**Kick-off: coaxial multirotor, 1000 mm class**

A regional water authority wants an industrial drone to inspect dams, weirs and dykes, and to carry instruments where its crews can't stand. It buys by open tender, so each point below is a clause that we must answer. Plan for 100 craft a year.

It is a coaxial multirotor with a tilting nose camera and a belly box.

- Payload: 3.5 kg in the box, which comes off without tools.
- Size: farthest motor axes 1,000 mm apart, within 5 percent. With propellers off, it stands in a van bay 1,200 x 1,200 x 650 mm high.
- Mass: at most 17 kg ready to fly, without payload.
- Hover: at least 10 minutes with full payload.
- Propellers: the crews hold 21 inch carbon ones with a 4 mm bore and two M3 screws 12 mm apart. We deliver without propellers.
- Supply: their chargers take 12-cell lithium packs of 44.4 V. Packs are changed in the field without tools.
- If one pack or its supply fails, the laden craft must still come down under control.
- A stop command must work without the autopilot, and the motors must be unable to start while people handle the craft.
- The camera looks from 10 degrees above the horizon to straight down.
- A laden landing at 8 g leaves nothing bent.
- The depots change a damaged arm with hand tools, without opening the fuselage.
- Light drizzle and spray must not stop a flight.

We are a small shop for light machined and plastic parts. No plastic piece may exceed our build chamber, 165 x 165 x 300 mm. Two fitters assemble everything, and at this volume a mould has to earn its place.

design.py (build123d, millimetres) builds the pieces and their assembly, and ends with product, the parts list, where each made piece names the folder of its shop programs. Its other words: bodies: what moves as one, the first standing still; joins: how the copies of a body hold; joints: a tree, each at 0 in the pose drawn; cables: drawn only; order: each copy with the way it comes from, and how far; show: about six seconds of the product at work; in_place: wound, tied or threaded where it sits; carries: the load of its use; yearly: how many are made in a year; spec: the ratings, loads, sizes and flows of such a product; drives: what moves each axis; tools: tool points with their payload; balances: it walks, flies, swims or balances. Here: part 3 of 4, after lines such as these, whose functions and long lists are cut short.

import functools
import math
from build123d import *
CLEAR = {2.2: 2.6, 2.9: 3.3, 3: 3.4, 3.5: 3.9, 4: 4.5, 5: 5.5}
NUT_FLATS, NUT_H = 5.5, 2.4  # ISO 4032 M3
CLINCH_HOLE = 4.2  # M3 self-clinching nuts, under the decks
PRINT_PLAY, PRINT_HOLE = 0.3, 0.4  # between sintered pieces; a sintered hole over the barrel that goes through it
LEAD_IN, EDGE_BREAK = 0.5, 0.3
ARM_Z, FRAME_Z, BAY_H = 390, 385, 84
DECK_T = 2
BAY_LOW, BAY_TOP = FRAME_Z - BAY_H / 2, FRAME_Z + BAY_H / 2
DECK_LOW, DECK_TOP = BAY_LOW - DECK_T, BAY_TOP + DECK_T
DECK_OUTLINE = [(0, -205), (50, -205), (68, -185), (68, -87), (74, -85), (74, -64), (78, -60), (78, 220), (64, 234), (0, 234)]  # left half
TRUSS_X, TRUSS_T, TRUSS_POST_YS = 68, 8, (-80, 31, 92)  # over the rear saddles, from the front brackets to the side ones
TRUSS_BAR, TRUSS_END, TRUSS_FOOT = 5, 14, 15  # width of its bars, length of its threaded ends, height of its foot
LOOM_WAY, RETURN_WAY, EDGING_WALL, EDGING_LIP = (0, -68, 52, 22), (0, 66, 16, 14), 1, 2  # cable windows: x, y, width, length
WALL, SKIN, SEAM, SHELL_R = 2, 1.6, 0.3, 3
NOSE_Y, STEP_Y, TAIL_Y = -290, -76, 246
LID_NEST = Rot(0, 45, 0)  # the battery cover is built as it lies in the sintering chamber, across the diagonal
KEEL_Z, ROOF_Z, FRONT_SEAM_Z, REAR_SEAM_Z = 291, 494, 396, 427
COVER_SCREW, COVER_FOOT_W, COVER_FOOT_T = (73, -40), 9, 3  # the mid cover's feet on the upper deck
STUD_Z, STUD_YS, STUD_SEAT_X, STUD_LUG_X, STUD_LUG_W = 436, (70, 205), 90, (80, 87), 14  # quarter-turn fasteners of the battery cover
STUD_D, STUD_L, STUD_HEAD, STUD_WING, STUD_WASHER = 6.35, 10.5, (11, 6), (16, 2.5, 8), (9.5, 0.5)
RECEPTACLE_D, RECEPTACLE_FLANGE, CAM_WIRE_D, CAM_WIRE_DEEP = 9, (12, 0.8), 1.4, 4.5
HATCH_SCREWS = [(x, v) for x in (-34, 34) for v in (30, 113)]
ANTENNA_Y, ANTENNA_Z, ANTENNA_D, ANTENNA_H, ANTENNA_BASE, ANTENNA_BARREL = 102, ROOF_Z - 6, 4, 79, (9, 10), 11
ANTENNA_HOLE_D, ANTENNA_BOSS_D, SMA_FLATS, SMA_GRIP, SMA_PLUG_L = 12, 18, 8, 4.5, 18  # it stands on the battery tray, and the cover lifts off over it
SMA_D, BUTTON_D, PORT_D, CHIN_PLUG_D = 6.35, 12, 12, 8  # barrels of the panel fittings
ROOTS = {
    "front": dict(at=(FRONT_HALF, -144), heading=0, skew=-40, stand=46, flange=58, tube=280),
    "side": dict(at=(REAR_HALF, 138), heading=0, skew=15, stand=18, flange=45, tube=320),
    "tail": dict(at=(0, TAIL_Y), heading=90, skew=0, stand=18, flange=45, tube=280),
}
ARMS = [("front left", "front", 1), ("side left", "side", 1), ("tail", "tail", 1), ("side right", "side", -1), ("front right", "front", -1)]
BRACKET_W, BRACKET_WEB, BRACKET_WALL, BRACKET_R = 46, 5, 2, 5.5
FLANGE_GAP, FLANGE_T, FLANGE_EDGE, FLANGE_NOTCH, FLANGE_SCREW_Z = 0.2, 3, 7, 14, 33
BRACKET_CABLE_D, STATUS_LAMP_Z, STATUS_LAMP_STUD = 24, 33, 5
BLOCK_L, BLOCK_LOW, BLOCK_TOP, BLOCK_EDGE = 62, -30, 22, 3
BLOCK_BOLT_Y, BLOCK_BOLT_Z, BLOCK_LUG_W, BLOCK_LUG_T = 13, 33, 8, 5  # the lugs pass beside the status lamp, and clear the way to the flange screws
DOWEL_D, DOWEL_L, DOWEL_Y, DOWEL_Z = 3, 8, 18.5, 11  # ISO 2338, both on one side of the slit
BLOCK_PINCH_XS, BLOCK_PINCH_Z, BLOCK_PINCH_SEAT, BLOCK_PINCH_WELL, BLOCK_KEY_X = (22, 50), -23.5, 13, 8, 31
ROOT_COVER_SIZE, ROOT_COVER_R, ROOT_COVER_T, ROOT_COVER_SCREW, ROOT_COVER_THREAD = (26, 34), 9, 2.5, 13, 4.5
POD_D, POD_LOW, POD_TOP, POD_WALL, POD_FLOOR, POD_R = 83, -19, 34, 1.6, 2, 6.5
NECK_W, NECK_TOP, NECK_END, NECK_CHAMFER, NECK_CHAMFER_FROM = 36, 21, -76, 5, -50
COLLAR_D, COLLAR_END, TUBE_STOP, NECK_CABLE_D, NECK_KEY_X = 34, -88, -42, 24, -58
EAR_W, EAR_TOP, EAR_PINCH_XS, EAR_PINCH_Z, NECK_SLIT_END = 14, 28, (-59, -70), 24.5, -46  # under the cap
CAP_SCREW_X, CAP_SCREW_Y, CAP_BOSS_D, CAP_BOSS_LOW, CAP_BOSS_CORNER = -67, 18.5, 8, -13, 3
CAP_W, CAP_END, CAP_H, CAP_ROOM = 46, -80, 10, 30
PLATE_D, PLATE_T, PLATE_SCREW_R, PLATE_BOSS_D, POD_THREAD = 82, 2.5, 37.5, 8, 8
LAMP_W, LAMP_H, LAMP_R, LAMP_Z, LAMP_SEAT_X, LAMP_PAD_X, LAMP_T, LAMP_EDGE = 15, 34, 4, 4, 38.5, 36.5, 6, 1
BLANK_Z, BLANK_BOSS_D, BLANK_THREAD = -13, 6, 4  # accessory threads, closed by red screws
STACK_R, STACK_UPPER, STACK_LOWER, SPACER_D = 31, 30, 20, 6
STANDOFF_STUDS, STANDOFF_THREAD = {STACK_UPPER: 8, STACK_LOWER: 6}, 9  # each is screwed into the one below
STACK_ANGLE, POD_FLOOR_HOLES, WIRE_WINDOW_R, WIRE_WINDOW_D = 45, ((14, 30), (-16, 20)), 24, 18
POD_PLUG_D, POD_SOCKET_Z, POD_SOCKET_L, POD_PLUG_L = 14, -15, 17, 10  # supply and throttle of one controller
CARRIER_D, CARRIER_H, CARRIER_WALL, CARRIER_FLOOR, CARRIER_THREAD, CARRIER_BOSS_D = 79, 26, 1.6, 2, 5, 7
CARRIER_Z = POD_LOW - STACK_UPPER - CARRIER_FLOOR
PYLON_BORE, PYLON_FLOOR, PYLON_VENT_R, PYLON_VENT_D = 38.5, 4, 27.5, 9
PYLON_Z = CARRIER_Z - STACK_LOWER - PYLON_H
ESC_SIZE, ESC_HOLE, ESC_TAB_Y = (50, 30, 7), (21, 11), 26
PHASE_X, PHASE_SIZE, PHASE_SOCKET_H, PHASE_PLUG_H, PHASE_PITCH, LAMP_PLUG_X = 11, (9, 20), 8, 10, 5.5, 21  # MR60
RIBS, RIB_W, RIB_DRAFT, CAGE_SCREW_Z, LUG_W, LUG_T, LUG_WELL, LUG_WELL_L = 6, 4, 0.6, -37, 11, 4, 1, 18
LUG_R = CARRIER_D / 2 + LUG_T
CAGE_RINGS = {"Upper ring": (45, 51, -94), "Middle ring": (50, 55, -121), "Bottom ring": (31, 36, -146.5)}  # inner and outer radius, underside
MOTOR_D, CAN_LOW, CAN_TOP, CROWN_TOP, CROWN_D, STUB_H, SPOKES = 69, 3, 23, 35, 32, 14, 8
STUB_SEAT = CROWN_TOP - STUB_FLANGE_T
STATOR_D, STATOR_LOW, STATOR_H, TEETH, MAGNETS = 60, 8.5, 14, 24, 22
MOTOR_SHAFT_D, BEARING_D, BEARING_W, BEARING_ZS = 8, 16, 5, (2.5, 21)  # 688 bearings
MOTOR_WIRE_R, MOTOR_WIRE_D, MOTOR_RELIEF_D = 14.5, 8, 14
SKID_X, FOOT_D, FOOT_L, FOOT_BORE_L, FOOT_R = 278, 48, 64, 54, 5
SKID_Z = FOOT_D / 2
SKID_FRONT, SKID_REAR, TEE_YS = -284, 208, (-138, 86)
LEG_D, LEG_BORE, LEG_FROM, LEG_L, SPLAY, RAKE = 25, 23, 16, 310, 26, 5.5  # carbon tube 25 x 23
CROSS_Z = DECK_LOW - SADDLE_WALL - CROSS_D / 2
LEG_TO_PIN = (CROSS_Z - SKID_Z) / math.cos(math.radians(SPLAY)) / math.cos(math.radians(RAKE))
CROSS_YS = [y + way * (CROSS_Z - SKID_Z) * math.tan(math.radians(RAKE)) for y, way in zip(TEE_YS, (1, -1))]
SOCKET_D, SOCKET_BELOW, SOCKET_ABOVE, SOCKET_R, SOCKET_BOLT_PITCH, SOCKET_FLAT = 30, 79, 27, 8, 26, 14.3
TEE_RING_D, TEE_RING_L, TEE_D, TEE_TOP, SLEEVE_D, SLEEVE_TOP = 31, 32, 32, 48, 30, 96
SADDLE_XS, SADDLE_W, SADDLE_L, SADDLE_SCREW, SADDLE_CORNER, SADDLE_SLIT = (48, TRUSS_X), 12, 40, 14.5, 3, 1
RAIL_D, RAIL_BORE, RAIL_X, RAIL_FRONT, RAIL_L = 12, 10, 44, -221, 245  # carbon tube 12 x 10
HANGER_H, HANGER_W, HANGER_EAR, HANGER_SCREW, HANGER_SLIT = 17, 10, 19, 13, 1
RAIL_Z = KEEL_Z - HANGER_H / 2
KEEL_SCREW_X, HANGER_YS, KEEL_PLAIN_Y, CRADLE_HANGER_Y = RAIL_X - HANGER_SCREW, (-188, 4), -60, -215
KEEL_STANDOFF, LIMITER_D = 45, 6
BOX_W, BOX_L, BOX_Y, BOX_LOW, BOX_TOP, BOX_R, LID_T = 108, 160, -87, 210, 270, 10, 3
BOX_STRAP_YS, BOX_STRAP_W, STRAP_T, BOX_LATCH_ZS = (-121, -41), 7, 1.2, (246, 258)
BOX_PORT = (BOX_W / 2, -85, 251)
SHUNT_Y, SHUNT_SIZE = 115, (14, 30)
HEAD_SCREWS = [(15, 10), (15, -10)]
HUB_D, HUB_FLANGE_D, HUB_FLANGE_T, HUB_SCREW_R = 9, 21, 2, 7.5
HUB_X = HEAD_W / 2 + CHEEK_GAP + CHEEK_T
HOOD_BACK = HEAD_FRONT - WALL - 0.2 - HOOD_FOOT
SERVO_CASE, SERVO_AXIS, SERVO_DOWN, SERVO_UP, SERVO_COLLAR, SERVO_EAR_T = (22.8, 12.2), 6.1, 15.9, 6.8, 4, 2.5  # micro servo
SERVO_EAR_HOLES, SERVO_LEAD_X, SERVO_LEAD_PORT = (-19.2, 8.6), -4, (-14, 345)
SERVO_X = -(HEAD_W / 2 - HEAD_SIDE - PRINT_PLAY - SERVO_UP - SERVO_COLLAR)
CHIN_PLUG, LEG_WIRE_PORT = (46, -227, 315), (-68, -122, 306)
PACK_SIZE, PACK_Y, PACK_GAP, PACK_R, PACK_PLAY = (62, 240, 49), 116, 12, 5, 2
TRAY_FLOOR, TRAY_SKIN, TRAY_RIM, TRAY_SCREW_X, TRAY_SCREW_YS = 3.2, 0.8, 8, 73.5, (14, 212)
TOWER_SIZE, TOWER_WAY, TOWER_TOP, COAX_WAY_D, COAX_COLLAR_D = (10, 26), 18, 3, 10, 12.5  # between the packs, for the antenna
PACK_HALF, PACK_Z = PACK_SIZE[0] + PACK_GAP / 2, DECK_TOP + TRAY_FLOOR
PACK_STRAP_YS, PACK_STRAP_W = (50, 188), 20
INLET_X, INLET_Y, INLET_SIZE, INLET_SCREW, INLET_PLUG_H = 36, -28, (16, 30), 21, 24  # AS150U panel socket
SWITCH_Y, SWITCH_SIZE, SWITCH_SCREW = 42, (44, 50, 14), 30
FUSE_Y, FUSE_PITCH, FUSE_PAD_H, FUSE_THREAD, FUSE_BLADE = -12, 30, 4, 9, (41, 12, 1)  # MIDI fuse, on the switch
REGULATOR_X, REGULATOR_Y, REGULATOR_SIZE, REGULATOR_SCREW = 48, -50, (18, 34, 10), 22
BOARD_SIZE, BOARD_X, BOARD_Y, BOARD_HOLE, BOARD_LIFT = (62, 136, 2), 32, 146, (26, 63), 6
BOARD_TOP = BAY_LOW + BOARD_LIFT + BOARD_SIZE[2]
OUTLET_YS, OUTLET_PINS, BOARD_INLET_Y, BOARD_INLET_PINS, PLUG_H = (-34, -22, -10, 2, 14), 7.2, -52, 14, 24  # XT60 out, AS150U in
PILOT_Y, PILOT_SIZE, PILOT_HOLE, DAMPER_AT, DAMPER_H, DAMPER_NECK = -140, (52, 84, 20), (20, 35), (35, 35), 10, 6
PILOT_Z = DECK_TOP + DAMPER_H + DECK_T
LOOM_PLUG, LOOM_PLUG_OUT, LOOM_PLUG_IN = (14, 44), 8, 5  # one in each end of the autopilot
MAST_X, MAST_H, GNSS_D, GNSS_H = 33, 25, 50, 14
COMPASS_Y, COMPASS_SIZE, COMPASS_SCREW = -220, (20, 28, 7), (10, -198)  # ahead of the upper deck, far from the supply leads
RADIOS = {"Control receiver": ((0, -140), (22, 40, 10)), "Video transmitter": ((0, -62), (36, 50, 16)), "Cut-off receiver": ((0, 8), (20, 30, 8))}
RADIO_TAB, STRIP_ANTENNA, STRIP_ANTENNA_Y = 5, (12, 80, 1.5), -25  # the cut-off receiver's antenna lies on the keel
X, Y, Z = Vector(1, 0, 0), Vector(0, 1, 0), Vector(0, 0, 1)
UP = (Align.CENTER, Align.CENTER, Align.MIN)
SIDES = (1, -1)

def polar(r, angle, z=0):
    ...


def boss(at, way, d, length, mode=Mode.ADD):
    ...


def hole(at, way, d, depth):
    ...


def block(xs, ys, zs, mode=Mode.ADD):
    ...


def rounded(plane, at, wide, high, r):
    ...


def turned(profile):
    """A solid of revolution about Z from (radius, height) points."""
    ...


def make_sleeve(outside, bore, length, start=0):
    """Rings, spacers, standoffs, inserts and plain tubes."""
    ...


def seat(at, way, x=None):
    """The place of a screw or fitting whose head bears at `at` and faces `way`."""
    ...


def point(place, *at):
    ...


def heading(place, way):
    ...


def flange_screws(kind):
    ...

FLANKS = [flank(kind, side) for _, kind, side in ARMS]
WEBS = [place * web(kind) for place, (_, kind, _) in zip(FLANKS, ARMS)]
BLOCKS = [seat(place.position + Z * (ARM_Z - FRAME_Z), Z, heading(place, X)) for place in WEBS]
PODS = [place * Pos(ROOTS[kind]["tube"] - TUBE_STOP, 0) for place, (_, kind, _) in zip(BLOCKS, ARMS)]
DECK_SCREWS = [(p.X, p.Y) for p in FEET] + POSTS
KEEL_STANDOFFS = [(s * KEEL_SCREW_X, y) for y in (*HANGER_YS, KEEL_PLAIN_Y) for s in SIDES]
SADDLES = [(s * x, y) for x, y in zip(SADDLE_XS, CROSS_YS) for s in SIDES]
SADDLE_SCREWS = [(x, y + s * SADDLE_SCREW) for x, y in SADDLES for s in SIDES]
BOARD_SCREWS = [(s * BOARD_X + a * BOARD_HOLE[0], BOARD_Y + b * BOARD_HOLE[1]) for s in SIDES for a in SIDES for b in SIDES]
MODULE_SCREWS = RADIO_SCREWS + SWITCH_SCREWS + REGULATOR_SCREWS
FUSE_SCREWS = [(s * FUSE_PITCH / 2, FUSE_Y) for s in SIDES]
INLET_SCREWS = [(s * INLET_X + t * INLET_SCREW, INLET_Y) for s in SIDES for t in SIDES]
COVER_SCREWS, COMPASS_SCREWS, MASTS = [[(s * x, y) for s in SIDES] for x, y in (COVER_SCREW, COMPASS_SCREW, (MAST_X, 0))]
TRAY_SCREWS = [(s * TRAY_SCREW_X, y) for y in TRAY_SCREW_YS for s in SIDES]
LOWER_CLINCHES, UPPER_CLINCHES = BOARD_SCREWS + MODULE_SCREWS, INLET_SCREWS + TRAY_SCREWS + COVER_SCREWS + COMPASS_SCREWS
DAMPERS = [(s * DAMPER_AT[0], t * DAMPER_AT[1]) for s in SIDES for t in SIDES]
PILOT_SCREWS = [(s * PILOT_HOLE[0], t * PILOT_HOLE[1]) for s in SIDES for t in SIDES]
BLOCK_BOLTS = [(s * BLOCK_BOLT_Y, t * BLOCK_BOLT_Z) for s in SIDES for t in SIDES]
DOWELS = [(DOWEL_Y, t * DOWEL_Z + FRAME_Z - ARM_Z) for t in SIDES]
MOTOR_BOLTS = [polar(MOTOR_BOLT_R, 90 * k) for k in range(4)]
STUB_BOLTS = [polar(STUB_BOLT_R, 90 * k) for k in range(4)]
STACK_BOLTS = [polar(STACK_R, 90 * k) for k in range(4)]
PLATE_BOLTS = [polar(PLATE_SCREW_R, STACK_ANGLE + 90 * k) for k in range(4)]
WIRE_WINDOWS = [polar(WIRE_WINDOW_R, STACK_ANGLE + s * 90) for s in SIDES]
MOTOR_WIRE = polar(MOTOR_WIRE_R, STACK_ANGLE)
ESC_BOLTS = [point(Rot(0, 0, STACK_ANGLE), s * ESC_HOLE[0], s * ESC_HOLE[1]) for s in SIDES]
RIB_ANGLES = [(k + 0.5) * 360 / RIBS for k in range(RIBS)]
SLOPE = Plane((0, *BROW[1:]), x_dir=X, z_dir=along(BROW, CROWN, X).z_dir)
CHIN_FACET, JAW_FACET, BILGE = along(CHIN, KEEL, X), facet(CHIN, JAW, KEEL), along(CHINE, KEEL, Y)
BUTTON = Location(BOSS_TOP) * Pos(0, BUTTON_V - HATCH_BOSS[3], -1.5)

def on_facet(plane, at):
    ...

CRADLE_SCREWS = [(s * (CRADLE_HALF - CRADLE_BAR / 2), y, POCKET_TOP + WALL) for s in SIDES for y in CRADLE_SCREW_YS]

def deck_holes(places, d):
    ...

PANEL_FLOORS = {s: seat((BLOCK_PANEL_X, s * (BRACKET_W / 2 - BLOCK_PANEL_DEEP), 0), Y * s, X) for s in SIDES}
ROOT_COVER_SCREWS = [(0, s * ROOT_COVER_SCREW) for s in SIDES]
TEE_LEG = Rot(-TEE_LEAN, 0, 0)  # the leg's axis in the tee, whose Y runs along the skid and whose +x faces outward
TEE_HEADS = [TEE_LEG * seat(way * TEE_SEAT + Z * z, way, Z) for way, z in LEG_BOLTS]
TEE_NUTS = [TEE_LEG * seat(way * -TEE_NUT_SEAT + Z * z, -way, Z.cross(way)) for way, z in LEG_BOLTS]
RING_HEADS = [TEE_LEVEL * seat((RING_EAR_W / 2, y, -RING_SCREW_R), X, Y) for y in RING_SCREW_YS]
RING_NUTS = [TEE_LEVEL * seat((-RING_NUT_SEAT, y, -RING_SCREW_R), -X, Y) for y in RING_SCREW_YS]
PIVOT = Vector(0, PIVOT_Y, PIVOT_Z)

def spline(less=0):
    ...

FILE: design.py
@functools.cache
def make_clinch_nut():
    return turned([(1.5, -0.9), (CLINCH_HOLE / 2, -0.9), (CLINCH_HOLE / 2, 0), (3.15, 0), (3.15, 1.5), (1.5, 1.5)])


@functools.cache
def make_speed_controller():
    """Flat case with two bulk capacitors, a terminal tab, a keyed socket for the phases and the lamp's plug; one diagonal's holes are plain, the other's tapped."""
    long, wide, high = ESC_SIZE
    with BuildPart() as esc:
        with BuildSketch():
            RectangleRounded(long, wide, 3)
        extrude(amount=high)
        block((-9, 9), (0, ESC_TAB_Y + 4), (1, 3))
        for s in SIDES:
            boss((-17, s * 5.2, high + 4), X, 10, 22)
            hole((s * ESC_HOLE[0], s * ESC_HOLE[1], 0), Z, CLEAR[3], high)
            hole((s * ESC_HOLE[0], -s * ESC_HOLE[1], 0), Z, 3, high)
        extrude(keyed(Plane.XY.offset(high).shift_origin((PHASE_X, 0, high)), *PHASE_SIZE), amount=PHASE_SOCKET_H)
        extrude(keyed(Plane.XY.offset(high + 1).shift_origin((PHASE_X, 0, high + 1)), *[side - 2 for side in PHASE_SIZE]), amount=PHASE_SOCKET_H, mode=Mode.SUBTRACT)
        block((LAMP_PLUG_X - 2.5, LAMP_PLUG_X + 2.5), (-3, 3), (high, high + PHASE_SOCKET_H))
    return esc.part


def keyed(plane, wide, long):
    """A connector's outline: two corners are cut off, so that it mates one way only."""
    with BuildSketch(plane) as outline:
        Rectangle(wide, long)
        chamfer(outline.vertices().group_by(Axis.X)[-1], wide / 4)
    return outline.sketch


@functools.cache
def make_keyed_plug(size, high, nose):
    """Its shoulder is on z = 0; the nose grips in a socket 2 smaller than the body."""
    with BuildPart() as plug:
        extrude(keyed(Plane.XY, *size), amount=high)
        extrude(keyed(Plane.XY, *[side - 1.96 for side in size]), amount=-nose)
    return plug.part


def pod_plug_nose(grip=0):
    with BuildSketch() as nose:
        Circle(POD_PLUG_D / 2 - 1 + grip)
        with Locations((POD_PLUG_D / 2 - 2.5 + grip, 0)):
            Rectangle(POD_PLUG_D, POD_PLUG_D, align=(Align.MIN, Align.CENTER), mode=Mode.SUBTRACT)  # the key
    return nose.sketch


@functools.cache
def make_pod_socket():
    with BuildPart() as socket:
        boss((0, 0, 0), -Z, POD_PLUG_D, POD_SOCKET_L)
        chamfer(socket.edges().sort_by(Axis.Z)[-1], LEAD_IN)
        extrude(pod_plug_nose(), amount=-8, mode=Mode.SUBTRACT)
    return socket.part


@functools.cache
def make_pod_plug():
    with BuildPart() as plug:
        boss((0, 0, 0), Z, POD_PLUG_D, POD_PLUG_L)
        extrude(pod_plug_nose(0.02), amount=-7)
    return plug.part


@functools.cache
def make_standoff(length):
    """Hexagonal, with a stud below z = 0 and a thread in its top."""
    with BuildPart() as standoff:
        with BuildSketch():
            RegularPolygon(NUT_FLATS / 2, 6, major_radius=False)
        extrude(amount=length)
        boss((0, 0, 0), -Z, 3, STANDOFF_STUDS[length])
        hole(Z * length, -Z, 3, STANDOFF_THREAD)
    return standoff.part


@functools.cache
def make_dowel():
    with BuildPart() as dowel:
        Cylinder(DOWEL_D / 2, DOWEL_L, align=UP)
        chamfer(dowel.edges().filter_by(GeomType.CIRCLE), EDGE_BREAK)
    return dowel.part


@functools.cache
def make_cover_stud():
    """The wing head bears on z = 0. The receptacle's wire enters the slot in the tip, and a quarter turn takes it into the cam."""
    wire, slot = STUD_LUG_X[1] - CAM_WIRE_DEEP - STUD_SEAT_X, CAM_WIRE_D + 0.2
    with BuildPart() as stud:
        boss((0, 0, 0), Z, *STUD_HEAD)
        extrude(rounded(Plane.XZ, (0, STUD_HEAD[1] + STUD_WING[2] / 2 - 0.5), STUD_WING[0], STUD_WING[2], 2.5), amount=STUD_WING[1] / 2, both=True)
        boss((0, 0, 0), -Z, STUD_D, STUD_L)
        cam = (wire - CAM_WIRE_D / 2, wire + slot / 2)
        block((-STUD_D, STUD_D), (-slot / 2, slot / 2), (-STUD_L, cam[1]), Mode.SUBTRACT)
        for s in SIDES:
            block((-s * slot / 2, s * STUD_D), (0, s * STUD_D), cam, Mode.SUBTRACT)
    return stud.part


@functools.cache
def make_cover_receptacle():
    """A knurled sleeve below z = 0, with a spring wire across it. The stud draws its flange against the back of the lug."""
    long, bore, (flange_d, flange_t) = STUD_LUG_X[1] - STUD_LUG_X[0], STUD_D + PRINT_PLAY, RECEPTACLE_FLANGE
    with BuildPart() as receptacle:
        add(make_sleeve(RECEPTACLE_D, bore, long, -long))
        add(make_sleeve(flange_d, bore, flange_t, -long - flange_t))
        boss((0, 0.5 - RECEPTACLE_D / 2, -CAM_WIRE_DEEP), Y, CAM_WIRE_D, RECEPTACLE_D - 1)
    return receptacle.part


@functools.cache
def make_case(size, r=2, tabs=0, tapped_at=()):
    """A boxed module; with tabs, it has a screw ear at each end."""
    with BuildPart() as case:
        with BuildSketch():
            RectangleRounded(*size[:2], r)
        extrude(amount=size[2])
        chamfer(case.edges().group_by(Axis.Z)[-1], r / 2)
        if tabs:
            with BuildSketch():
                SlotCenterToCenter(2 * tabs, 9, rotation=90)
                deck_holes([(0, s * tabs) for s in SIDES], CLEAR[3])
            extrude(amount=2)
        for x, y in tapped_at:
            hole((x, y, 0), Z, 3, 6)
    return case.part


@functools.cache
def make_main_switch():
    with BuildPart() as switch:
        add(make_case(SWITCH_SIZE, tabs=SWITCH_SCREW))
        for x, y in FUSE_SCREWS:
            boss((x, y, SWITCH_SIZE[2]), Z, 11, FUSE_PAD_H)
            hole((x, y, SWITCH_SIZE[2] + FUSE_PAD_H), -Z, 5, FUSE_THREAD)
    return switch.part


@functools.cache
def make_main_fuse():
    with BuildPart() as fuse:
        with BuildSketch():
            RectangleRounded(*FUSE_BLADE[:2], 3)
            deck_holes([(x, 0) for x, _ in FUSE_SCREWS], CLEAR[5])
        extrude(amount=FUSE_BLADE[2])
        Box(16, FUSE_BLADE[1], 7)
    return fuse.part


LOOM_SOCKETS = [seat((0, s * PILOT_SIZE[1] / 2, PILOT_SIZE[2] / 2), Y * s, Z) for s in SIDES]


@functools.cache
def make_autopilot():
    with BuildPart() as pilot:
        add(make_case(PILOT_SIZE, 4, tapped_at=tuple(PILOT_SCREWS)))
        for place in LOOM_SOCKETS:
            extrude(keyed(Plane(place), *[side - 2 for side in LOOM_PLUG]), amount=-LOOM_PLUG_IN - 0.5, mode=Mode.SUBTRACT)
    return pilot.part


@functools.cache
def make_compass():
    """Its two screws set its heading."""
    with BuildPart() as compass:
        add(make_case(COMPASS_SIZE))
        with BuildSketch():
            with Locations((0, COMPASS_SCREW[1] - COMPASS_Y - 3)):
                RectangleRounded(2 * COMPASS_SCREW[0] + 9, 15, 3)
            deck_holes([(x, y - COMPASS_Y) for x, y in COMPASS_SCREWS], CLEAR[3])
        extrude(amount=2)
    return compass.part


@functools.cache
def make_battery():
    with BuildPart() as pack:
        Box(*PACK_SIZE, align=UP)
        fillet(pack.edges().filter_by(Axis.Y), PACK_R)
    return pack.part


def band(rounds, width):
    """A strap drawn tight round circles (x, z, radius)."""
    with BuildPart() as strap:
        for grow, mode in ((STRAP_T, Mode.ADD), (0, Mode.SUBTRACT)):
            with BuildSketch(Plane.XZ):
                for a, b in zip(rounds, rounds[1:] + rounds[:1]):
                    run = Vector(b[0] - a[0], b[1] - a[1])
                    out = polar(1, math.degrees(math.atan2(run.Y, run.X) - math.acos((a[2] - b[2]) / run.length)))
                    Polygon(a[:2], Vector(a[:2]) + out * (a[2] + grow), Vector(b[:2]) + out * (b[2] + grow), b[:2], align=None)
                    with Locations(a[:2]):
                        Circle(a[2] + grow)
                Polygon(*[c[:2] for c in rounds], align=None)
            extrude(amount=width / 2, both=True, mode=mode)
    return strap.part

@functools.cache
def make_battery_strap():
    top = PACK_Z + PACK_SIZE[2] - PACK_R
    with BuildPart() as strap:
        for grow, mode in ((STRAP_T, Mode.ADD), (0, Mode.SUBTRACT)):
            with BuildSketch(Plane.XZ) as loop:
                with Locations((0, BAY_TOP - grow)):
                    Rectangle(2 * (PACK_HALF + grow), top + PACK_R - BAY_TOP + 2 * grow, align=(Align.CENTER, Align.MIN))
                fillet(loop.vertices().group_by(Axis.Y)[-1], PACK_R + grow)
            extrude(amount=PACK_STRAP_W / 2, both=True, mode=mode)
    return strap.part


@functools.cache
def make_box_strap():
    corner = BOX_W / 2 - BOX_R
    return band([(corner, BOX_LOW + BOX_R, BOX_R), (BOX_W / 2 - 1.5, BOX_TOP + LID_T - 1.5, 1.5), (RAIL_X, RAIL_Z, RAIL_D / 2),
                 (-RAIL_X, RAIL_Z, RAIL_D / 2), (1.5 - BOX_W / 2, BOX_TOP + LID_T - 1.5, 1.5), (-corner, BOX_LOW + BOX_R, BOX_R)], BOX_STRAP_W)


@functools.cache
def make_box_latch():
    with BuildPart() as latch:
        Box(10, 13, 5, align=UP)
        chamfer(latch.edges().group_by(Axis.Z)[-1], 1.2)
    return latch.part


@functools.cache
def make_panel_fitting(head_d, head_h, barrel_d, barrel_l):
    """A round head on z = 0, and a barrel behind the panel."""
    with BuildPart() as fitting:
        Cylinder(head_d / 2, head_h, align=UP)
        chamfer(fitting.edges().sort_by(Axis.Z)[-1], min(head_h / 3, 1.5))
        boss((0, 0, 0), -Z, barrel_d, barrel_l)
    return fitting.part


@functools.cache
def make_panel_nut(flats, bore, high=2.5):
    with BuildPart() as nut:
        with BuildSketch():
            RegularPolygon(flats / 2, 6, major_radius=False)
            Circle(bore / 2, mode=Mode.SUBTRACT)
        extrude(amount=high)
    return nut.part


@functools.cache
def make_payload_socket():
    with BuildPart() as socket:
        add(make_panel_fitting(16, 7, PORT_D, 10))
        boss(Z * 7, Z, 8, 3)
        block((0, 27), (-2, 2), (2, 3.2))  # the dust cap's tether
    return socket.part


@functools.cache
def make_antenna():
    base, base_h = ANTENNA_BASE[0] / 2, ANTENNA_BASE[1]
    with BuildPart() as whip:
        add(turned([(0, -ANTENNA_BARREL), (SMA_D / 2, -ANTENNA_BARREL), (SMA_D / 2, 0), (base, 0), (base, base_h - 1), (ANTENNA_D / 2, base_h + 2),
                    (ANTENNA_D / 2, ANTENNA_H - 4), (ANTENNA_D / 2 + 0.4, ANTENNA_H - 3), (ANTENNA_D / 2, ANTENNA_H), (0, ANTENNA_H)]))
    return whip.part


@functools.cache
def make_antenna_plug():
    """Coupling nut from z = 0 down, and the ferrule that is crimped on the lead."""
    with BuildPart() as plug:
        with BuildSketch():
            RegularPolygon(SMA_FLATS / 2, 6, major_radius=False)
        extrude(amount=-SMA_FLATS)
        boss((0, 0, 0), -Z, 4.5, SMA_PLUG_L)
        hole((0, 0, 0), -Z, SMA_D, SMA_GRIP)
    return plug.part


@functools.cache
def make_leg_antenna():
    """A blade with a hollow back, which lies on the leg tube."""
    with BuildPart() as blade:
        with BuildSketch(Plane.XZ) as side:
            Polygon((-10, 0), (-19, 3), (-24, 20), (-24, 36), (-10, 36), align=None)
            fillet(side.vertices().filter_by(lambda v: v.X < -11), 4)
        extrude(amount=6, both=True)
        hole((0, 0, 0), Z, LEG_D + 0.1, 40)
    return blade.part


@functools.cache
def make_status_lamp():
    with BuildPart() as lamp:
        Box(11, 17, 12, align=UP)
        fillet(lamp.edges().group_by(Axis.Z)[-1], 2.5)
        boss((0, 0, 0), -Z, 4, STATUS_LAMP_STUD)
    return lamp.part


@functools.cache
def make_chin_plug():
    with BuildPart() as plug:
        add(make_panel_fitting(12, 2.5, CHIN_PLUG_D, 3))
        boss((0, 0, 0), Z, 7, 13)
        boss((-7, 0, 6), X, 4, 14)  # finger grips
    return plug.part


@functools.cache
def make_panel_socket(size, screw):
    """A keyed power socket: flange on z = 0 with two screw holes, body behind it."""
    with BuildPart() as socket:
        with BuildSketch():
            RectangleRounded(size[0] + 4, 2 * screw + 9, 4)
            deck_holes([(0, s * screw) for s in SIDES], CLEAR[3])
        extrude(amount=2)
        block((-size[0] / 2, size[0] / 2), (-size[1] / 2, size[1] / 2), (-16, 0))
        block((1.5 - size[0] / 2, size[0] / 2 - 1.5), (1.5 - size[1] / 2, size[1] / 2 - 1.5), (-8, 2), Mode.SUBTRACT)
    return socket.part


@functools.cache
def make_plug(size, high, grip=0):
    with BuildPart() as plug:
        block((1.48 - size[0] / 2, size[0] / 2 - 1.48), (1.5 - size[1] / 2, size[1] / 2 - 1.5), (-7, 2))  # its split pins grip
        block((-size[0] / 2, size[0] / 2), (-size[1] / 2, size[1] / 2), (2, high))
        chamfer(plug.edges().filter_by(Axis.Z).group_by(Axis.Y)[-1], 2)
        if grip:
            block((-3, 3), (-grip / 2, grip / 2), (high, high + 6))
    return plug.part


@functools.cache
def make_board_plug(long, wide):
    """A keyed socket on the board, with its plug in it; the bevelled end is the minus pin's."""
    with BuildPart() as plug:
        Box(long, wide, PLUG_H, align=UP)
        chamfer(plug.edges().filter_by(Axis.Z).group_by(Axis.X)[0], wide / 4)
    return plug.part


@functools.cache
def make_damper():
    neck, lip = DAMPER_NECK / 2, DAMPER_NECK / 2 + 1.5
    return turned([(1.5, -DECK_T - 1.5), (lip - 0.7, -DECK_T - 1.5), (lip, -DECK_T), (neck, -DECK_T), (neck, 0), (lip, 0), (lip + 1.5, DAMPER_H / 2), (lip, DAMPER_H),
                   (neck, DAMPER_H), (neck, DAMPER_H + DECK_T), (lip, DAMPER_H + DECK_T), (lip - 0.7, DAMPER_H + DECK_T + 1.5), (1.5, DAMPER_H + DECK_T + 1.5)])


@functools.cache
def make_satellite_receiver():
    with BuildPart() as puck:
        Cylinder(GNSS_D / 2, GNSS_H, align=UP)
        fillet(puck.edges().sort_by(Axis.Z)[-1], 5)
        with BuildSketch():
            SlotCenterToCenter(2 * MAST_X, 9)
            deck_holes(MASTS, CLEAR[3])
        extrude(amount=2)
    return puck.part


@functools.cache
def make_servo_case():
    """Ears' underside on z = 0, output along +z, the long end toward -x."""
    long, wide = SERVO_CASE
    with BuildPart() as case:
        block((SERVO_AXIS - long, SERVO_AXIS), (-wide / 2, wide / 2), (-SERVO_DOWN, SERVO_UP))
        with BuildSketch():
            with Locations((sum(SERVO_EAR_HOLES) / 2, 0)):
                RectangleRounded(SERVO_EAR_HOLES[1] - SERVO_EAR_HOLES[0] + 4.5, wide, 2)
            deck_holes([(x, 0) for x in SERVO_EAR_HOLES], 2.3)
        extrude(amount=SERVO_EAR_T)
        boss(Z * SERVO_UP, Z, wide - 0.6, SERVO_COLLAR)
        hole(Z * (SERVO_UP + SERVO_COLLAR), -Z, 5.2, 2)
    return case.part


@functools.cache
def make_servo_output():
    with BuildPart() as output:
        with BuildSketch(Plane.XY.offset(SERVO_UP + SERVO_COLLAR)):
            Polygon(*spline(), align=None)
        extrude(amount=3.3)
        boss(Z * (SERVO_UP + SERVO_COLLAR), -Z, 5, 2)
    return output.part


@functools.cache
def make_camera_module():
    with BuildPart() as module:
        block((-9.5, 9.5), (-9.5, 9.5), (-9, 0))
        boss((0, 0, 0), Z, 14, 5)
    return module.part


@functools.cache
def make_camera_lens():
    return turned([(0, 5), (6.5, 5), (6.5, 5.4), (4, 6.6), (0, 7.2)])


def make_radio(name):
    size = RADIOS[name][1]
    return make_case(size, tabs=size[1] / 2 + RADIO_TAB)


# ---------------------------------------------------------------- Where every copy stands
def on(places, *spots):
    return [place * spot for place in places for spot in spots]


def upright(points, z, way=Z):
    return [seat((x, y, z), way) for x, y, *_ in points]


HOME = [Location()]
TURNED_OVER = Rot(0, 0, STACK_ANGLE) * Rot(180, 0, 0) * Rot(0, 0, -STACK_ANGLE)  # keeps the wire holes in line
MOTOR_Z = POD_TOP + PLATE_T
MOTORS = on(PODS, Pos(0, 0, MOTOR_Z), Pos(0, 0, PYLON_Z) * TURNED_OVER)
ESC_UPPER = Pos(0, 0, CARRIER_Z + CARRIER_FLOOR) * Rot(0, 0, STACK_ANGLE)
ESC_LOWER = Pos(0, 0, CARRIER_Z) * Rot(0, 0, STACK_ANGLE) * Rot(180, 0, 0)
LAMP = seat((LAMP_SEAT_X, 0, LAMP_Z), X, Y)
LEGS = [(s, k) for s in SIDES for k in (0, 1)]  # side; front or rear
LEG_WAYS = [heading(Rot(RAKE * (2 * k - 1), 0, 0) * Rot(0, -s * SPLAY, 0), Z) for s, k in LEGS]
TEES = [seat((s * SKID_X, TEE_YS[k], SKID_Z), (way.X, 0, way.Z), Vector(way.Z, 0, -way.X) * (1 - 2 * k)) for (s, k), way in zip(LEGS, LEG_WAYS)]
SOCKETS = [seat(tee.position + way * LEG_TO_PIN, way, X * s - way * way.X * s) for (s, _), way, tee in zip(LEGS, LEG_WAYS, TEES)]
SOCKET_FRONTS = [-s for s, _ in LEGS]  # the sense of a socket's Y that faces the nose
TEE_OUTS = [s * (1 - 2 * k) for s, k in LEGS]  # the sense of a tee's X that faces outward
LEG_TUBES = [tee * TEE_LEG * Rot(0, 0, 90 - 90 * out) for tee, out in zip(TEES, TEE_OUTS)]
SKIDS = [seat((s * SKID_X, 0, SKID_Z), Y) for s in SIDES]
HANGERS = [(s, y) for y in (*HANGER_YS, CRADLE_HANGER_Y) for s in SIDES]
HUBS = [seat(PIVOT + X * s * HUB_X, X * s, Z) for s in SIDES]
SERVO = seat(PIVOT + X * SERVO_X, -X, -Z)
LENS = seat(PIVOT - Y * HOOD_BACK, -Y)
HATCH = Location(SLOPE)
BOARDS = [Pos(s * BOARD_X, BOARD_Y, BAY_LOW + BOARD_LIFT) for s in SIDES]
SHUNT = seat((0, SHUNT_Y, KEEL_Z), -Z, X)
STUDS = [seat((s * STUD_SEAT_X, y, STUD_Z), X * s, Y) for y in STUD_YS for s in SIDES]
INLETS = [Pos(s * INLET_X, INLET_Y, DECK_TOP) * Rot(0, 0, 90 * s) for s in SIDES]
SWITCHES = [Pos(s * INLET_X, SWITCH_Y, BAY_LOW) for s in SIDES]
FUSES = on(SWITCHES, Pos(0, FUSE_Y, SWITCH_SIZE[2] + FUSE_PAD_H))
AUTOPILOT = Pos(0, PILOT_Y, PILOT_Z)
STATUS_LAMPS = [seat(place.position - Z * STATUS_LAMP_Z, heading(place, X), Z) for place, (_, kind, _) in zip(WEBS, ARMS) if kind == "front"]
CHIN_SOCKET = seat(on_facet(CHIN_FACET, CHIN_PLUG), CHIN_FACET.z_dir, X)
LEG_ANTENNA = SOCKETS[2] * Pos(0, 0, -SOCKET_BELOW - 37)


def arms_of(kind, places):
    return [place for place, arm in zip(places, ARMS) if arm[1] in kind.split()]


def on_tees(spots):
    """The same places on all four tees, mirrored on the mirrored ones."""
    return [tee * seat(*[(v.X * out, v.Y, v.Z) for v in (spot.position, heading(spot, Z), heading(spot, X))]) for tee, out in zip(TEES, TEE_OUTS) for spot in spots]


def standoffs(z):
    return on(PODS, *[seat(at + Z * z, Z, Z.cross(at)) for at in STACK_BOLTS])


AT = {
    "Lower deck": [Pos(0, 0, DECK_LOW)],
    "Upper deck": [Pos(0, 0, BAY_TOP)],
    "Clinch nut": upright(LOWER_CLINCHES, DECK_LOW, -Z) + upright(UPPER_CLINCHES, BAY_TOP, -Z),
    "Return edging": [Pos(*RETURN_WAY[:2], DECK_LOW)],
    "Loom edging": [Pos(*LOOM_WAY[:2], BAY_TOP)],
    "Deck truss": [seat((s * TRUSS_X - TRUSS_T / 2, 0, BAY_LOW), X, Y) for s in SIDES],
    "Deck screw": upright(DECK_SCREWS, DECK_LOW, -Z) + upright(DECK_SCREWS, DECK_TOP),
    "Front bracket": arms_of("front", FLANKS),
    "Side bracket": arms_of("side", FLANKS),
    "Tail bracket": arms_of("tail", FLANKS),
    "Flange screw": [place * seat((FLANGE_GAP + FLANGE_T, y, z), X) for place, arm in zip(FLANKS, ARMS) for y, z in flange_screws(arm[1])],
    "Root block": BLOCKS,
    "Root dowel": on(BLOCKS, *[seat((DOWEL_L / 2, y, z), -X) for y, z in DOWELS]),
    "Block screw": on(WEBS, *[seat((BLOCK_LUG_T, y, z), X) for y, z in BLOCK_BOLTS]),
    "Root pinch screw": on(BLOCKS, *[seat((x, BLOCK_PINCH_SEAT, BLOCK_PINCH_Z), Y) for x in BLOCK_PINCH_XS]),
    "Root key screw": on(BLOCKS, Pos(BLOCK_KEY_X, 0, BLOCK_TOP)),
    "Root cover": on(BLOCKS, *PANEL_FLOORS.values()),
    "Root cover screw": on(on(BLOCKS, *PANEL_FLOORS.values()), *upright(ROOT_COVER_SCREWS, ROOT_COVER_T)),
    "Arm bush": on(WEBS, seat((-BRACKET_WEB, 0, 0), -X)),
    "Status lamp": STATUS_LAMPS,
    "Arm tube": arms_of("front tail", BLOCKS),
    "Long arm tube": arms_of("side", BLOCKS),
    "Pod housing": PODS,
    "Neck pinch screw": on(PODS, *[seat((x, EAR_W / 2, EAR_PINCH_Z), Y) for x in EAR_PINCH_XS]),
    "Neck key screw": on(PODS, seat((NECK_KEY_X, 0, POD_LOW), -Z)),
    "Neck cap": on(PODS, Pos(0, 0, NECK_TOP)),
    "Cap screw": on(PODS, *[Pos(CAP_SCREW_X, s * CAP_SCREW_Y, NECK_TOP + CAP_H - 4) for s in SIDES]),
    "Blanking screw": on(PODS, *[seat((0, s * POD_D / 2, BLANK_Z), Y * s) for s in SIDES]),
    "Lamp board": on(PODS, LAMP),
    "Lamp window": on(PODS, LAMP),
    "Motor plate": on(PODS, Pos(0, 0, POD_TOP)),
    "Plate screw": on(PODS, *upright(PLATE_BOLTS, MOTOR_Z)),
    "Motor base": MOTORS,
    "Motor stator": MOTORS,
    "Motor bearing": on(MOTORS, *[Pos(0, 0, z) for z in BEARING_ZS]),
    "Motor bell": MOTORS,
    "Propeller stub": on(MOTORS[::2], Pos(0, 0, STUB_SEAT)),
    "Long propeller stub": on(MOTORS[1::2], Pos(0, 0, STUB_SEAT)),
    "Stub screw": on(MOTORS, *upright(STUB_BOLTS, CROWN_TOP)),
    "Lead bush": on(PODS, *upright([MOTOR_WIRE], POD_TOP, -Z), *upright([MOTOR_WIRE], PYLON_Z + PYLON_FLOOR)),
    "Upper motor screw": on(PODS, *upright(MOTOR_BOLTS, POD_TOP, -Z)),
    "Lower motor screw": on(PODS, *upright(MOTOR_BOLTS, PYLON_Z + PYLON_FLOOR)),
    "Stack screw": on(PODS, *upright(STACK_BOLTS, POD_LOW + POD_FLOOR)),
    "Upper spacer": standoffs(POD_LOW - STACK_UPPER),
    "Lower spacer": standoffs(CARRIER_Z - STACK_LOWER),
    "Carrier": on(PODS, Pos(0, 0, CARRIER_Z)),
    "Speed controller": on(PODS, ESC_UPPER, ESC_LOWER),
    "Phase plug": on(on(PODS, ESC_UPPER, ESC_LOWER), Pos(PHASE_X, 0, ESC_SIZE[2] + PHASE_SOCKET_H)),
    "Pod bush": on(PODS, *upright(WIRE_WINDOWS, POD_LOW, -Z)),
    "Pod socket": on(PODS, *upright(WIRE_WINDOWS, POD_SOCKET_Z)),
    "Pod plug": on(PODS, *upright(WIRE_WINDOWS, POD_SOCKET_Z)),
    "Controller screw": on(PODS, *upright(ESC_BOLTS, CARRIER_Z + CARRIER_FLOOR + ESC_SIZE[2])),
    "Pylon": on(PODS, Pos(0, 0, PYLON_Z)),
    "Cage rib": on(PODS, *[Rot(0, 0, a) for a in RIB_ANGLES]),
    **{name: on(PODS, Pos(0, 0, z)) for name, (_, _, z) in CAGE_RINGS.items()},
    "Cage screw": on(PODS, *[seat(polar(LUG_R - LUG_WELL, a, CAGE_SCREW_Z), polar(1, a)) for a in RIB_ANGLES]),
    "Canopy": HOME, "Front hull": HOME, "Mid hull": HOME, "Tail hull": HOME, "Mid cover": HOME, "Battery cover": [LID_NEST.inverse()],
    "Hatch": [HATCH],
    "Canopy seal": HOME, "Cover seal": HOME, "Hatch seal": [HATCH],
    "Hatch screw": [HATCH * Pos(x, v) for x, v in HATCH_SCREWS],
    "Arming button": [HATCH * BUTTON],
    "Button nut": [HATCH * BUTTON * Pos(0, 0, -5.5)],
    "Cover stud": STUDS,
    "Stud washer": on(STUDS, Pos(0, 0, STUD_LUG_X[1] - STUD_SEAT_X)),
    "Cover receptacle": on(STUDS, Pos(0, 0, STUD_LUG_X[1] - STUD_SEAT_X)),
    "Cover screw": upright(COVER_SCREWS, DECK_TOP + COVER_FOOT_T),
    "Antenna": [Pos(0, ANTENNA_Y, ANTENNA_Z)],
    "Antenna nut": [Pos(0, ANTENNA_Y, ANTENNA_Z - TOWER_TOP - 2.5)],
    "Antenna plug": [Pos(0, ANTENNA_Y, ANTENNA_Z - ANTENNA_BARREL + SMA_GRIP)],
    "Antenna bush": [Pos(0, ANTENNA_Y, ROOF_Z)],
    "Saddle": [seat((x - SADDLE_W / 2, y, CROSS_Z), X, Y) for x, y in SADDLES],
    "Saddle screw": upright(SADDLE_SCREWS[:4], BAY_LOW),
    "Truss screw": upright(SADDLE_SCREWS[4:], BAY_LOW + TRUSS_FOOT),
    "Cross tube": [Pos(0, y, CROSS_Z) * Rot(RAKE * (2 * k - 1), 0, 0) for k, y in enumerate(CROSS_YS)],
    "Leg socket": SOCKETS,
    "Socket bolt": [place * seat((0, f * SOCKET_FLAT, z), Y * f) for place, f in zip(SOCKETS, SOCKET_FRONTS) for z in (0, -SOCKET_BOLT_PITCH)],
    "Socket nut": [place * seat((0, -f * SOCKET_FLAT, z), Y * -f) for place, f in zip(SOCKETS, SOCKET_FRONTS) for z in (0, -SOCKET_BOLT_PITCH)],
    "Leg tube": LEG_TUBES,
    "Tee": [tee for tee, out in zip(TEES, TEE_OUTS) if out > 0],
    "Mirrored tee": [tee for tee, out in zip(TEES, TEE_OUTS) if out < 0],
    "Tee screw": on_tees(TEE_HEADS),
    "Tee nut": on_tees(TEE_NUTS),
    "Skid tube": SKIDS,
    "Skid screw": on_tees(RING_HEADS),
    "Skid nut": on_tees(RING_NUTS),
    "Foot": [seat((s * SKID_X, y - way * FOOT_L, SKID_Z), Y * way) for s in SIDES for y, way in ((SKID_FRONT, -1), (SKID_REAR, 1))],
    "Leg antenna": [LEG_ANTENNA],
    "Keel standoff": upright(KEEL_STANDOFFS, DECK_LOW - KEEL_STANDOFF),
    "Standoff screw": upright(KEEL_STANDOFFS, BAY_LOW),
    "Keel limiter": upright(KEEL_STANDOFFS[:4], KEEL_Z),
    "Keel screw": upright(KEEL_STANDOFFS[4:], KEEL_Z, -Z),
    "Rail hanger": [seat((s * RAIL_X, y + s * HANGER_W / 2, RAIL_Z), Y * -s, X * s) for s, y in HANGERS],
    "Hanger screw": upright(KEEL_STANDOFFS[:4], KEEL_Z - HANGER_H, -Z),
    "Cradle hanger screw": upright([(s * KEEL_SCREW_X, CRADLE_HANGER_Y) for s in SIDES], KEEL_Z - HANGER_H, -Z),
    "Cradle insert": upright([(s * KEEL_SCREW_X, CRADLE_HANGER_Y) for s in SIDES], KEEL_Z, -Z),
    "Belly rail": [seat((s * RAIL_X, RAIL_FRONT, RAIL_Z), Y) for s in SIDES],
    "Box": HOME,
    "Box lid": [Pos(0, BOX_Y, BOX_TOP)],
    "Box strap": [Pos(0, y, 0) for y in BOX_STRAP_YS],
    "Box latch": [seat((BOX_W / 2 + STRAP_T, y, z), X, Z) for y, z in zip(BOX_STRAP_YS, BOX_LATCH_ZS)],
    "Payload socket": [seat(BOX_PORT, X, -Z)],
    "Payload socket nut": [seat(Vector(BOX_PORT) - X * WALL, -X)],
    "Cradle": HOME,
    "Cradle screw": [Pos(*at) for at in CRADLE_SCREWS],
    "Head left": [Pos(PIVOT)], "Head right": [Pos(PIVOT)],
    "Head screw": [seat(PIVOT + Vector(3, y, z), X) for y, z in HEAD_SCREWS],
    "Lens hood": [LENS], "Camera module": [LENS], "Camera lens": [LENS],
    "Servo case": [SERVO], "Servo output": [SERVO],
    "Servo screw": [SERVO * seat((x, 0, 0), -Z) for x in SERVO_EAR_HOLES],
    "Tilt hub": HUBS,
    "Hub screw": on(HUBS, *[Pos(s * HUB_SCREW_R, 0, HUB_FLANGE_T) for s in SIDES]),
    "Chin plug": [CHIN_SOCKET],
    "Battery tray": [Pos(0, 0, DECK_TOP)],
    "Tray screw": upright(TRAY_SCREWS, DECK_TOP + TRAY_RIM),
    "Battery": [Pos(s * (PACK_SIZE[0] + PACK_GAP) / 2, PACK_Y, PACK_Z) for s in SIDES],
    "Battery strap": [Pos(0, y, 0) for y in PACK_STRAP_YS],
    "Battery socket": INLETS, "Battery plug": INLETS,
    "Module screw": upright(INLET_SCREWS, DECK_TOP + 2) + upright(MODULE_SCREWS, BAY_LOW + 2),
    "Main switch": SWITCHES,
    "Main fuse": FUSES,
    "Fuse screw": on(FUSES, *[Pos(x, 0, FUSE_BLADE[2]) for x, _ in FUSE_SCREWS]),
    "Accessory regulator": [Pos(s * REGULATOR_X, REGULATOR_Y, BAY_LOW) for s in SIDES],
    "Shunt socket": [SHUNT], "Shunt plug": [SHUNT],
    "Shunt screw": [SHUNT * Pos(0, s * (SHUNT_SIZE[1] / 2 + 6), 2) for s in SIDES],
    "Power board": BOARDS,
    "Board spacer": upright(BOARD_SCREWS, BAY_LOW),
    "Board screw": upright(BOARD_SCREWS, BOARD_TOP),
    "Board inlet": on(BOARDS, Pos(0, BOARD_INLET_Y, BOARD_SIZE[2])),
    "Board outlet": on(BOARDS, *[Pos(0, y, BOARD_SIZE[2]) for y in OUTLET_YS]),
    "Damper": upright([(x, PILOT_Y + y) for x, y in DAMPERS], DECK_TOP),
    "Autopilot tray": [Pos(0, PILOT_Y, PILOT_Z - DECK_T)],
    "Autopilot": [AUTOPILOT],
    "Loom plug": on([AUTOPILOT], *LOOM_SOCKETS),
    "Autopilot screw": upright([(x, PILOT_Y + y) for x, y in PILOT_SCREWS], PILOT_Z - DECK_T, -Z),
    "Receiver mast": on([AUTOPILOT], *upright(MASTS, 0)),
    "Mast screw": on([AUTOPILOT], *upright(MASTS, -DECK_T, -Z), *upright(MASTS, MAST_H + 2)),
    "Satellite receiver": [AUTOPILOT * Pos(0, 0, MAST_H)],
    "Compass": [Pos(0, COMPASS_Y, DECK_TOP)],
    "Compass screw": upright(COMPASS_SCREWS, DECK_TOP + 2),
    **{name: [Pos(*at, BAY_LOW)] for name, (at, _) in RADIOS.items()},
    "Cut-off antenna": [Pos(0, STRIP_ANTENNA_Y, KEEL_Z + SKIN)],
}

# Motors and propellers shake the frame: each machine screw without a lock nut goes in with medium threadlocker
SCREWS = {
    "Deck screw": "ISO7380 M4x10", "Flange screw": "TAPPING 3.5x13", "Block screw": "ISO7380 M4x12", "Root pinch screw": "ISO4762 M4x25", "Root key screw": "ISO7380 M4x10", "Root cover screw": "ISO7380 M3x6",
    "Neck pinch screw": "ISO4762 M3x14", "Neck key screw": "ISO7380 M4x6", "Cap screw": "ISO4762 M3x12", "Blanking screw": "ISO7380 M3x4", "Plate screw": "ISO7380 M3x8",
    "Stub screw": "ISO7380 M3x6", "Upper motor screw": "ISO4762 M4x8", "Lower motor screw": "ISO4762 M4x10", "Stack screw": "ISO4762 M3x10", "Controller screw": "ISO4762 M3x16", "Cage screw": "ISO7380 M3x8",
    "Hatch screw": "TAPPING 2.9x9.5", "Cover screw": "ISO7380 M3x8", "Saddle screw": "ISO4762 M4x25", "Truss screw": "ISO7380 M4x40", "Socket bolt": "ISO7380 M4x35", "Tee screw": "ISO7380 M3x35",
    "Skid screw": "ISO7380 M3x16", "Standoff screw": "ISO7380 M4x10", "Keel screw": "ISO7380 M4x12", "Hanger screw": "ISO7380 M4x30", "Cradle hanger screw": "ISO7380 M4x25",
    "Cradle screw": "TAPPING 2.9x9.5", "Head screw": "TAPPING 2.2x9.5", "Servo screw": "TAPPING 2.2x9.5", "Hub screw": "TAPPING 2.2x6.5", "Tray screw": "ISO7380 M3x12",
    "Module screw": "ISO7380 M3x6", "Shunt screw": "TAPPING 2.9x9.5", "Board screw": "ISO7380 M3x12", "Autopilot screw": "ISO7380 M3x6", "Mast screw": "ISO7380 M3x8",
    "Fuse screw": "ISO7380 M5x8", "Compass screw": "ISO7380 M3x6",
}


# ---------------------------------------------------------------- Names, steps and cable runs for the product's description
def all_of(*names):
    return [f"{name}-{k + 1}" for name in names for k in range(len(AT[name]))]


def share(name, k, among=len(ARMS)):
    """The copies that belong to the k-th of so many like groups."""
    count = len(AT[name]) // among
    return all_of(name)[k * count:(k + 1) * count]


def place_of(copy):
    name, _, k = copy.rpartition("-")
    return AT[name][int(k) - 1]


def listed(v):
    return [round(c, 4) for c in Vector(v)]


def put(copies, way, travel):
    return {"put": copies if isinstance(copies, list) else [copies], "from": listed(way), "travel": travel}


def fit(copies, travel=None, way=Z):
    """Steps that bring parts in along their own axes; those that come the same way share a step."""
    steps = {}
    for copy in copies:
        screw = SCREWS.get(copy.rpartition("-")[0])
        far = travel or float(screw.split("x")[-1]) + 3
        steps.setdefault((*listed(heading(place_of(copy), way)), far), []).append(copy)
    return [put(names, key[:3], key[3]) for key, names in steps.items()]


def built(name, steps, way, travel):
    return [{"group": name, "steps": steps}, put("@" + name, way, travel)]


def first(*copies):
    return {"put": list(copies)}


def motor_steps(k, screws):
    motor = [f"Motor base-{k + 1}", f"Motor stator-{k + 1}", *share("Motor bearing", k, len(MOTORS)), f"Motor bell-{k + 1}"]
    return [*fit([f"Lead bush-{k + 1}"], 25), *fit(motor, 30), *fit(screws), *fit([STUBS[k]], 15), *fit(share("Stub screw", k, len(MOTORS)))]


def copy_at(names, place):
    return next(copy for copy in all_of(*names) if (place_of(copy).position - place.position).length < 0.01)


BRACKETS = [copy_at(["Front bracket", "Side bracket", "Tail bracket"], place) for place in FLANKS]
TUBES = [copy_at(["Arm tube", "Long arm tube"], place) for place in BLOCKS]
STUBS = [f"{name}-{k + 1}" for k in range(len(ARMS)) for name in ("Propeller stub", "Long propeller stub")]
TEE_COPIES = [copy_at(["Tee", "Mirrored tee"], place) for place in TEES]
OUTWARD = [heading(place, X) for place in BLOCKS]
CANOPY_SCREWS = [c for c in all_of("Flange screw") if place_of(c).position.Y < STEP_Y and place_of(c).position.Z > FRONT_SEAM_Z]


def root_steps(k):
    lamp = [c for c in all_of("Status lamp") if (place_of(c).position - WEBS[k].position).length < BAY_H]
    arm = [first(f"Root block-{k + 1}"), *fit(share("Root dowel", k), 10), put(TUBES[k], OUTWARD[k], BLOCK_L + 10), *fit(share("Root key screw", k) + share("Root pinch screw", k)),
           *fit(share("Root cover", k), 15), *fit(share("Root cover screw", k))]
    return built(f"root {k + 1}", [first(BRACKETS[k]), *fit(share("Arm bush", k) + lamp, 30), *built(f"arm {k + 1}", arm, OUTWARD[k], 40), *fit(share("Block screw", k))], Z, 110)


def arm_steps(k):
    """The pod goes on its arm with the cup open; the plugs are mated in it before the upper motor closes it."""
    n, (upper_plug, lower_plug) = k + 1, share("Phase plug", k)
    controllers = [first(f"Carrier-{n}"), *fit(share("Speed controller", k), 50), *fit(share("Controller screw", k)), *fit([lower_plug], 15)]
    housing = [first(f"Pod housing-{n}"), *fit(share("Pod bush", k), 10), *fit(share("Pod socket", k), 15, -Z), *fit(share("Lamp board", k), 20), *fit(share("Lamp window", k), 20)]
    upper = [first(f"Motor plate-{n}"), *motor_steps(2 * k, share("Upper motor screw", k))]
    ribs = share("Cage rib", k)
    cage = [first(ribs[0]), put([f"{ring}-{n}" for ring in CAGE_RINGS], heading(place_of(ribs[0]), -X), 15), *fit(ribs[1:], 15, X)]
    pod = [first(f"Pylon-{n}"), *motor_steps(2 * k + 1, share("Lower motor screw", k)), *fit(share("Lower spacer", k), 30),
           *built(f"controllers {n}", controllers, Z, 50), *fit(share("Upper spacer", k), 50), *built(f"housing {n}", housing, Z, 40), *fit(share("Stack screw", k)),
           *built(f"cage {n}", cage, -Z, 130), *fit(share("Cage screw", k) + share("Blanking screw", k))]
    return [*built(f"pod {n}", pod, OUTWARD[k], 60), *fit(share("Neck key screw", k) + share("Neck pinch screw", k)), put(f"Neck cap-{n}", Z, 70), *fit(share("Cap screw", k)),
            *fit(share("Pod plug", k) + [upper_plug], 80), *built(f"upper motor {n}", upper, Z, 30), *fit(share("Plate screw", k))]

def leg_steps(k):
    """Each leg goes on its cross tube by itself, while that can still turn and slide in its saddles."""
    leg = [first(TEE_COPIES[k]), put(f"Leg tube-{k + 1}", LEG_WAYS[k], SLEEVE_TOP), *fit(share("Tee nut", k, 4) + share("Skid nut", k, 4), 10),
           *fit(share("Tee screw", k, 4)), put(f"Leg socket-{k + 1}", LEG_WAYS[k], SOCKET_BELOW)]
    return [*built(f"leg {k + 1}", leg, X * LEGS[k][0], 60), *fit(share("Socket bolt", k, 4)), *fit(share("Socket nut", k, 4), 12)]


def board_steps(k):
    return built(f"board {k + 1}", [first(f"Power board-{k + 1}"), put(share("Board inlet", k, 2) + share("Board outlet", k, 2), Z, 20)], Z, 100)


def rail_steps():
    hangers = [put(share("Rail hanger", k, 3), Y * way, 60) for k, way in enumerate((-1, 1, -1))]
    return built("rails", [first("Box lid-1"), put(all_of("Belly rail"), -Y, RAIL_L), *hangers], -Z, 40)


def stud_steps():
    return [{**put(copy, heading(place, Z), 15), "turn": {"at": listed(place.position), "axis": listed(heading(place, Z)), "angle": 90}} for copy, place in zip(all_of("Cover stud"), STUDS)]


def cable(d, finish, *points, body="frame", on_body=0):
    """A run through corner points, bent to three diameters at each; the first `on_body` corners ride on `body`."""
    points, through = [Vector(p) for p in points], []
    for k, at in enumerate(points):
        ways = [(b - a).normalized() for a, b in zip(points[max(k - 1, 0):k + 1], points[max(k - 1, 0) + 1:k + 2])]
        cut = 0
        if len(ways) == 2:
            room = min((at - points[j]).length * (0.95 if j in (0, len(points) - 1) else 0.48) for j in (k - 1, k + 1))
            cut = min(room, max(3.3 * d * math.tan(math.radians(ways[0].get_angle(ways[1])) / 2), d))
        through += [[body if k < on_body else "frame", listed(at + way * cut * sense), listed(way)] for way, sense in zip(ways, (-1, 1))]
    return {"d": d, "finish": finish, "through": through}


def twin(size, finish, *points, **more):
    """A feed and its return, side by side."""
    return [cable(size, finish, *[Vector(p) + Vector(0.4, 0.2, 0.25) * size * s for p in points], **more) for s in SIDES]


RED, BLACK, GREY = "#b8281e rubber", "black rubber", "#9a9a96 rubber"
(PILOT_BACK, PILOT_FRONT), PILOT_PORT_Z = [PILOT_Y + s * (PILOT_SIZE[1] / 2 + LOOM_PLUG_OUT) for s in SIDES], PILOT_Z + PILOT_SIZE[2] / 2
LOOM_Y, RETURN_Y, AHEAD = LOOM_WAY[1], RETURN_WAY[1] + 3, DECK_OUTLINE[0][1] - 7
OUTLET_OF = (0, 2, 4, 3, 1)  # arm by arm


def from_autopilot(x, z, rise=0):
    """Out of the autopilot's rear plug and down through the upper deck."""
    return [(x, PILOT_BACK, PILOT_PORT_Z + rise), (x, LOOM_Y + rise / 2, PILOT_PORT_Z + rise), (x, LOOM_Y + rise / 2, z)]


def arm_cables(k):
    """The two rails' pairs lie opposite ways up in the arm, so that their fields cancel."""
    inside = -(ROOTS[ARMS[k][1]]["stand"] + 30) / math.cos(math.radians(ROOTS[ARMS[k][1]]["skew"]) / 1.2)
    stack, plug_top, runs = PODS[k] * Rot(0, 0, STACK_ANGLE), POD_SOCKET_Z + POD_PLUG_L, []
    for board, esc, lane in zip(BOARDS, (ESC_UPPER, ESC_LOWER), SIDES):
        leads = [(2, GREY, from_autopilot(-4 * (k - 2) + lane, ARM_Z + 14, 2 * lane), (1.2 * lane, 0.5), (0, lane * (WIRE_WINDOW_R - 3.5)))]
        for pole, finish in zip(SIDES, (RED, BLACK)):
            outlet = point(board, pole * OUTLET_PINS / 2, OUTLET_YS[OUTLET_OF[k]], BOARD_SIZE[2] + PLUG_H)
            leads.append((3.2, finish, [outlet, (outlet.X, outlet.Y, ARM_Z + 8 + 4 * lane)], (4 * lane, 4 + 1.7 * pole * lane), (2.5 * pole, lane * WIRE_WINDOW_R)))
        for d, finish, start, (y, z), pin in leads:
            runs.append(cable(d, finish, *start, point(BLOCKS[k], inside, y, z - 7), point(PODS[k], TUBE_STOP + 1, y, z), point(stack, *pin, plug_top + 13), point(stack, *pin, plug_top)))
            runs.append(cable(d, finish, point(stack, *pin, POD_SOCKET_Z - POD_SOCKET_L), point(stack, *pin, point(esc, 0, 0, 2 + lane).Z)))
        for j in (-1, 0, 1):  # the three phases; the upper ones have a loop, so that the motor can be held aside
            plug, way = Vector(PHASE_X, j * PHASE_PITCH, point(esc, 0, 0, ESC_SIZE[2] + PHASE_SOCKET_H + PHASE_PLUG_H).Z), X * MOTOR_WIRE_R + polar(1.6, 180 - 120 * j)
            slack = [plug + Z * 18, (-26, 3 * j, -2), (-26, 3 * j, 22), way + Z * 22] if lane > 0 else [plug - Z * 3, way + Z * (PYLON_Z + PYLON_FLOOR + 2)]
            runs.append(cable(2.4, BLACK, *[point(stack, p) for p in (plug, *slack, way + Z * (MOTOR_Z + STATOR_LOW if lane > 0 else PYLON_Z - STATOR_LOW))]))
    at = point(ESC_UPPER, LAMP_PLUG_X, 0, ESC_SIZE[2] + PHASE_SOCKET_H)
    return runs + [cable(2, RED, *[point(PODS[k], p) for p in (at, (at.X, at.Y, LAMP_Z), (LAMP_PAD_X - 10, 0, LAMP_Z), (LAMP_SEAT_X, 0, LAMP_Z))])]


def regulator_top(k, x, y):
    return point(AT["Accessory regulator"][k], SIDES[k] * x, y, REGULATOR_SIZE[2])
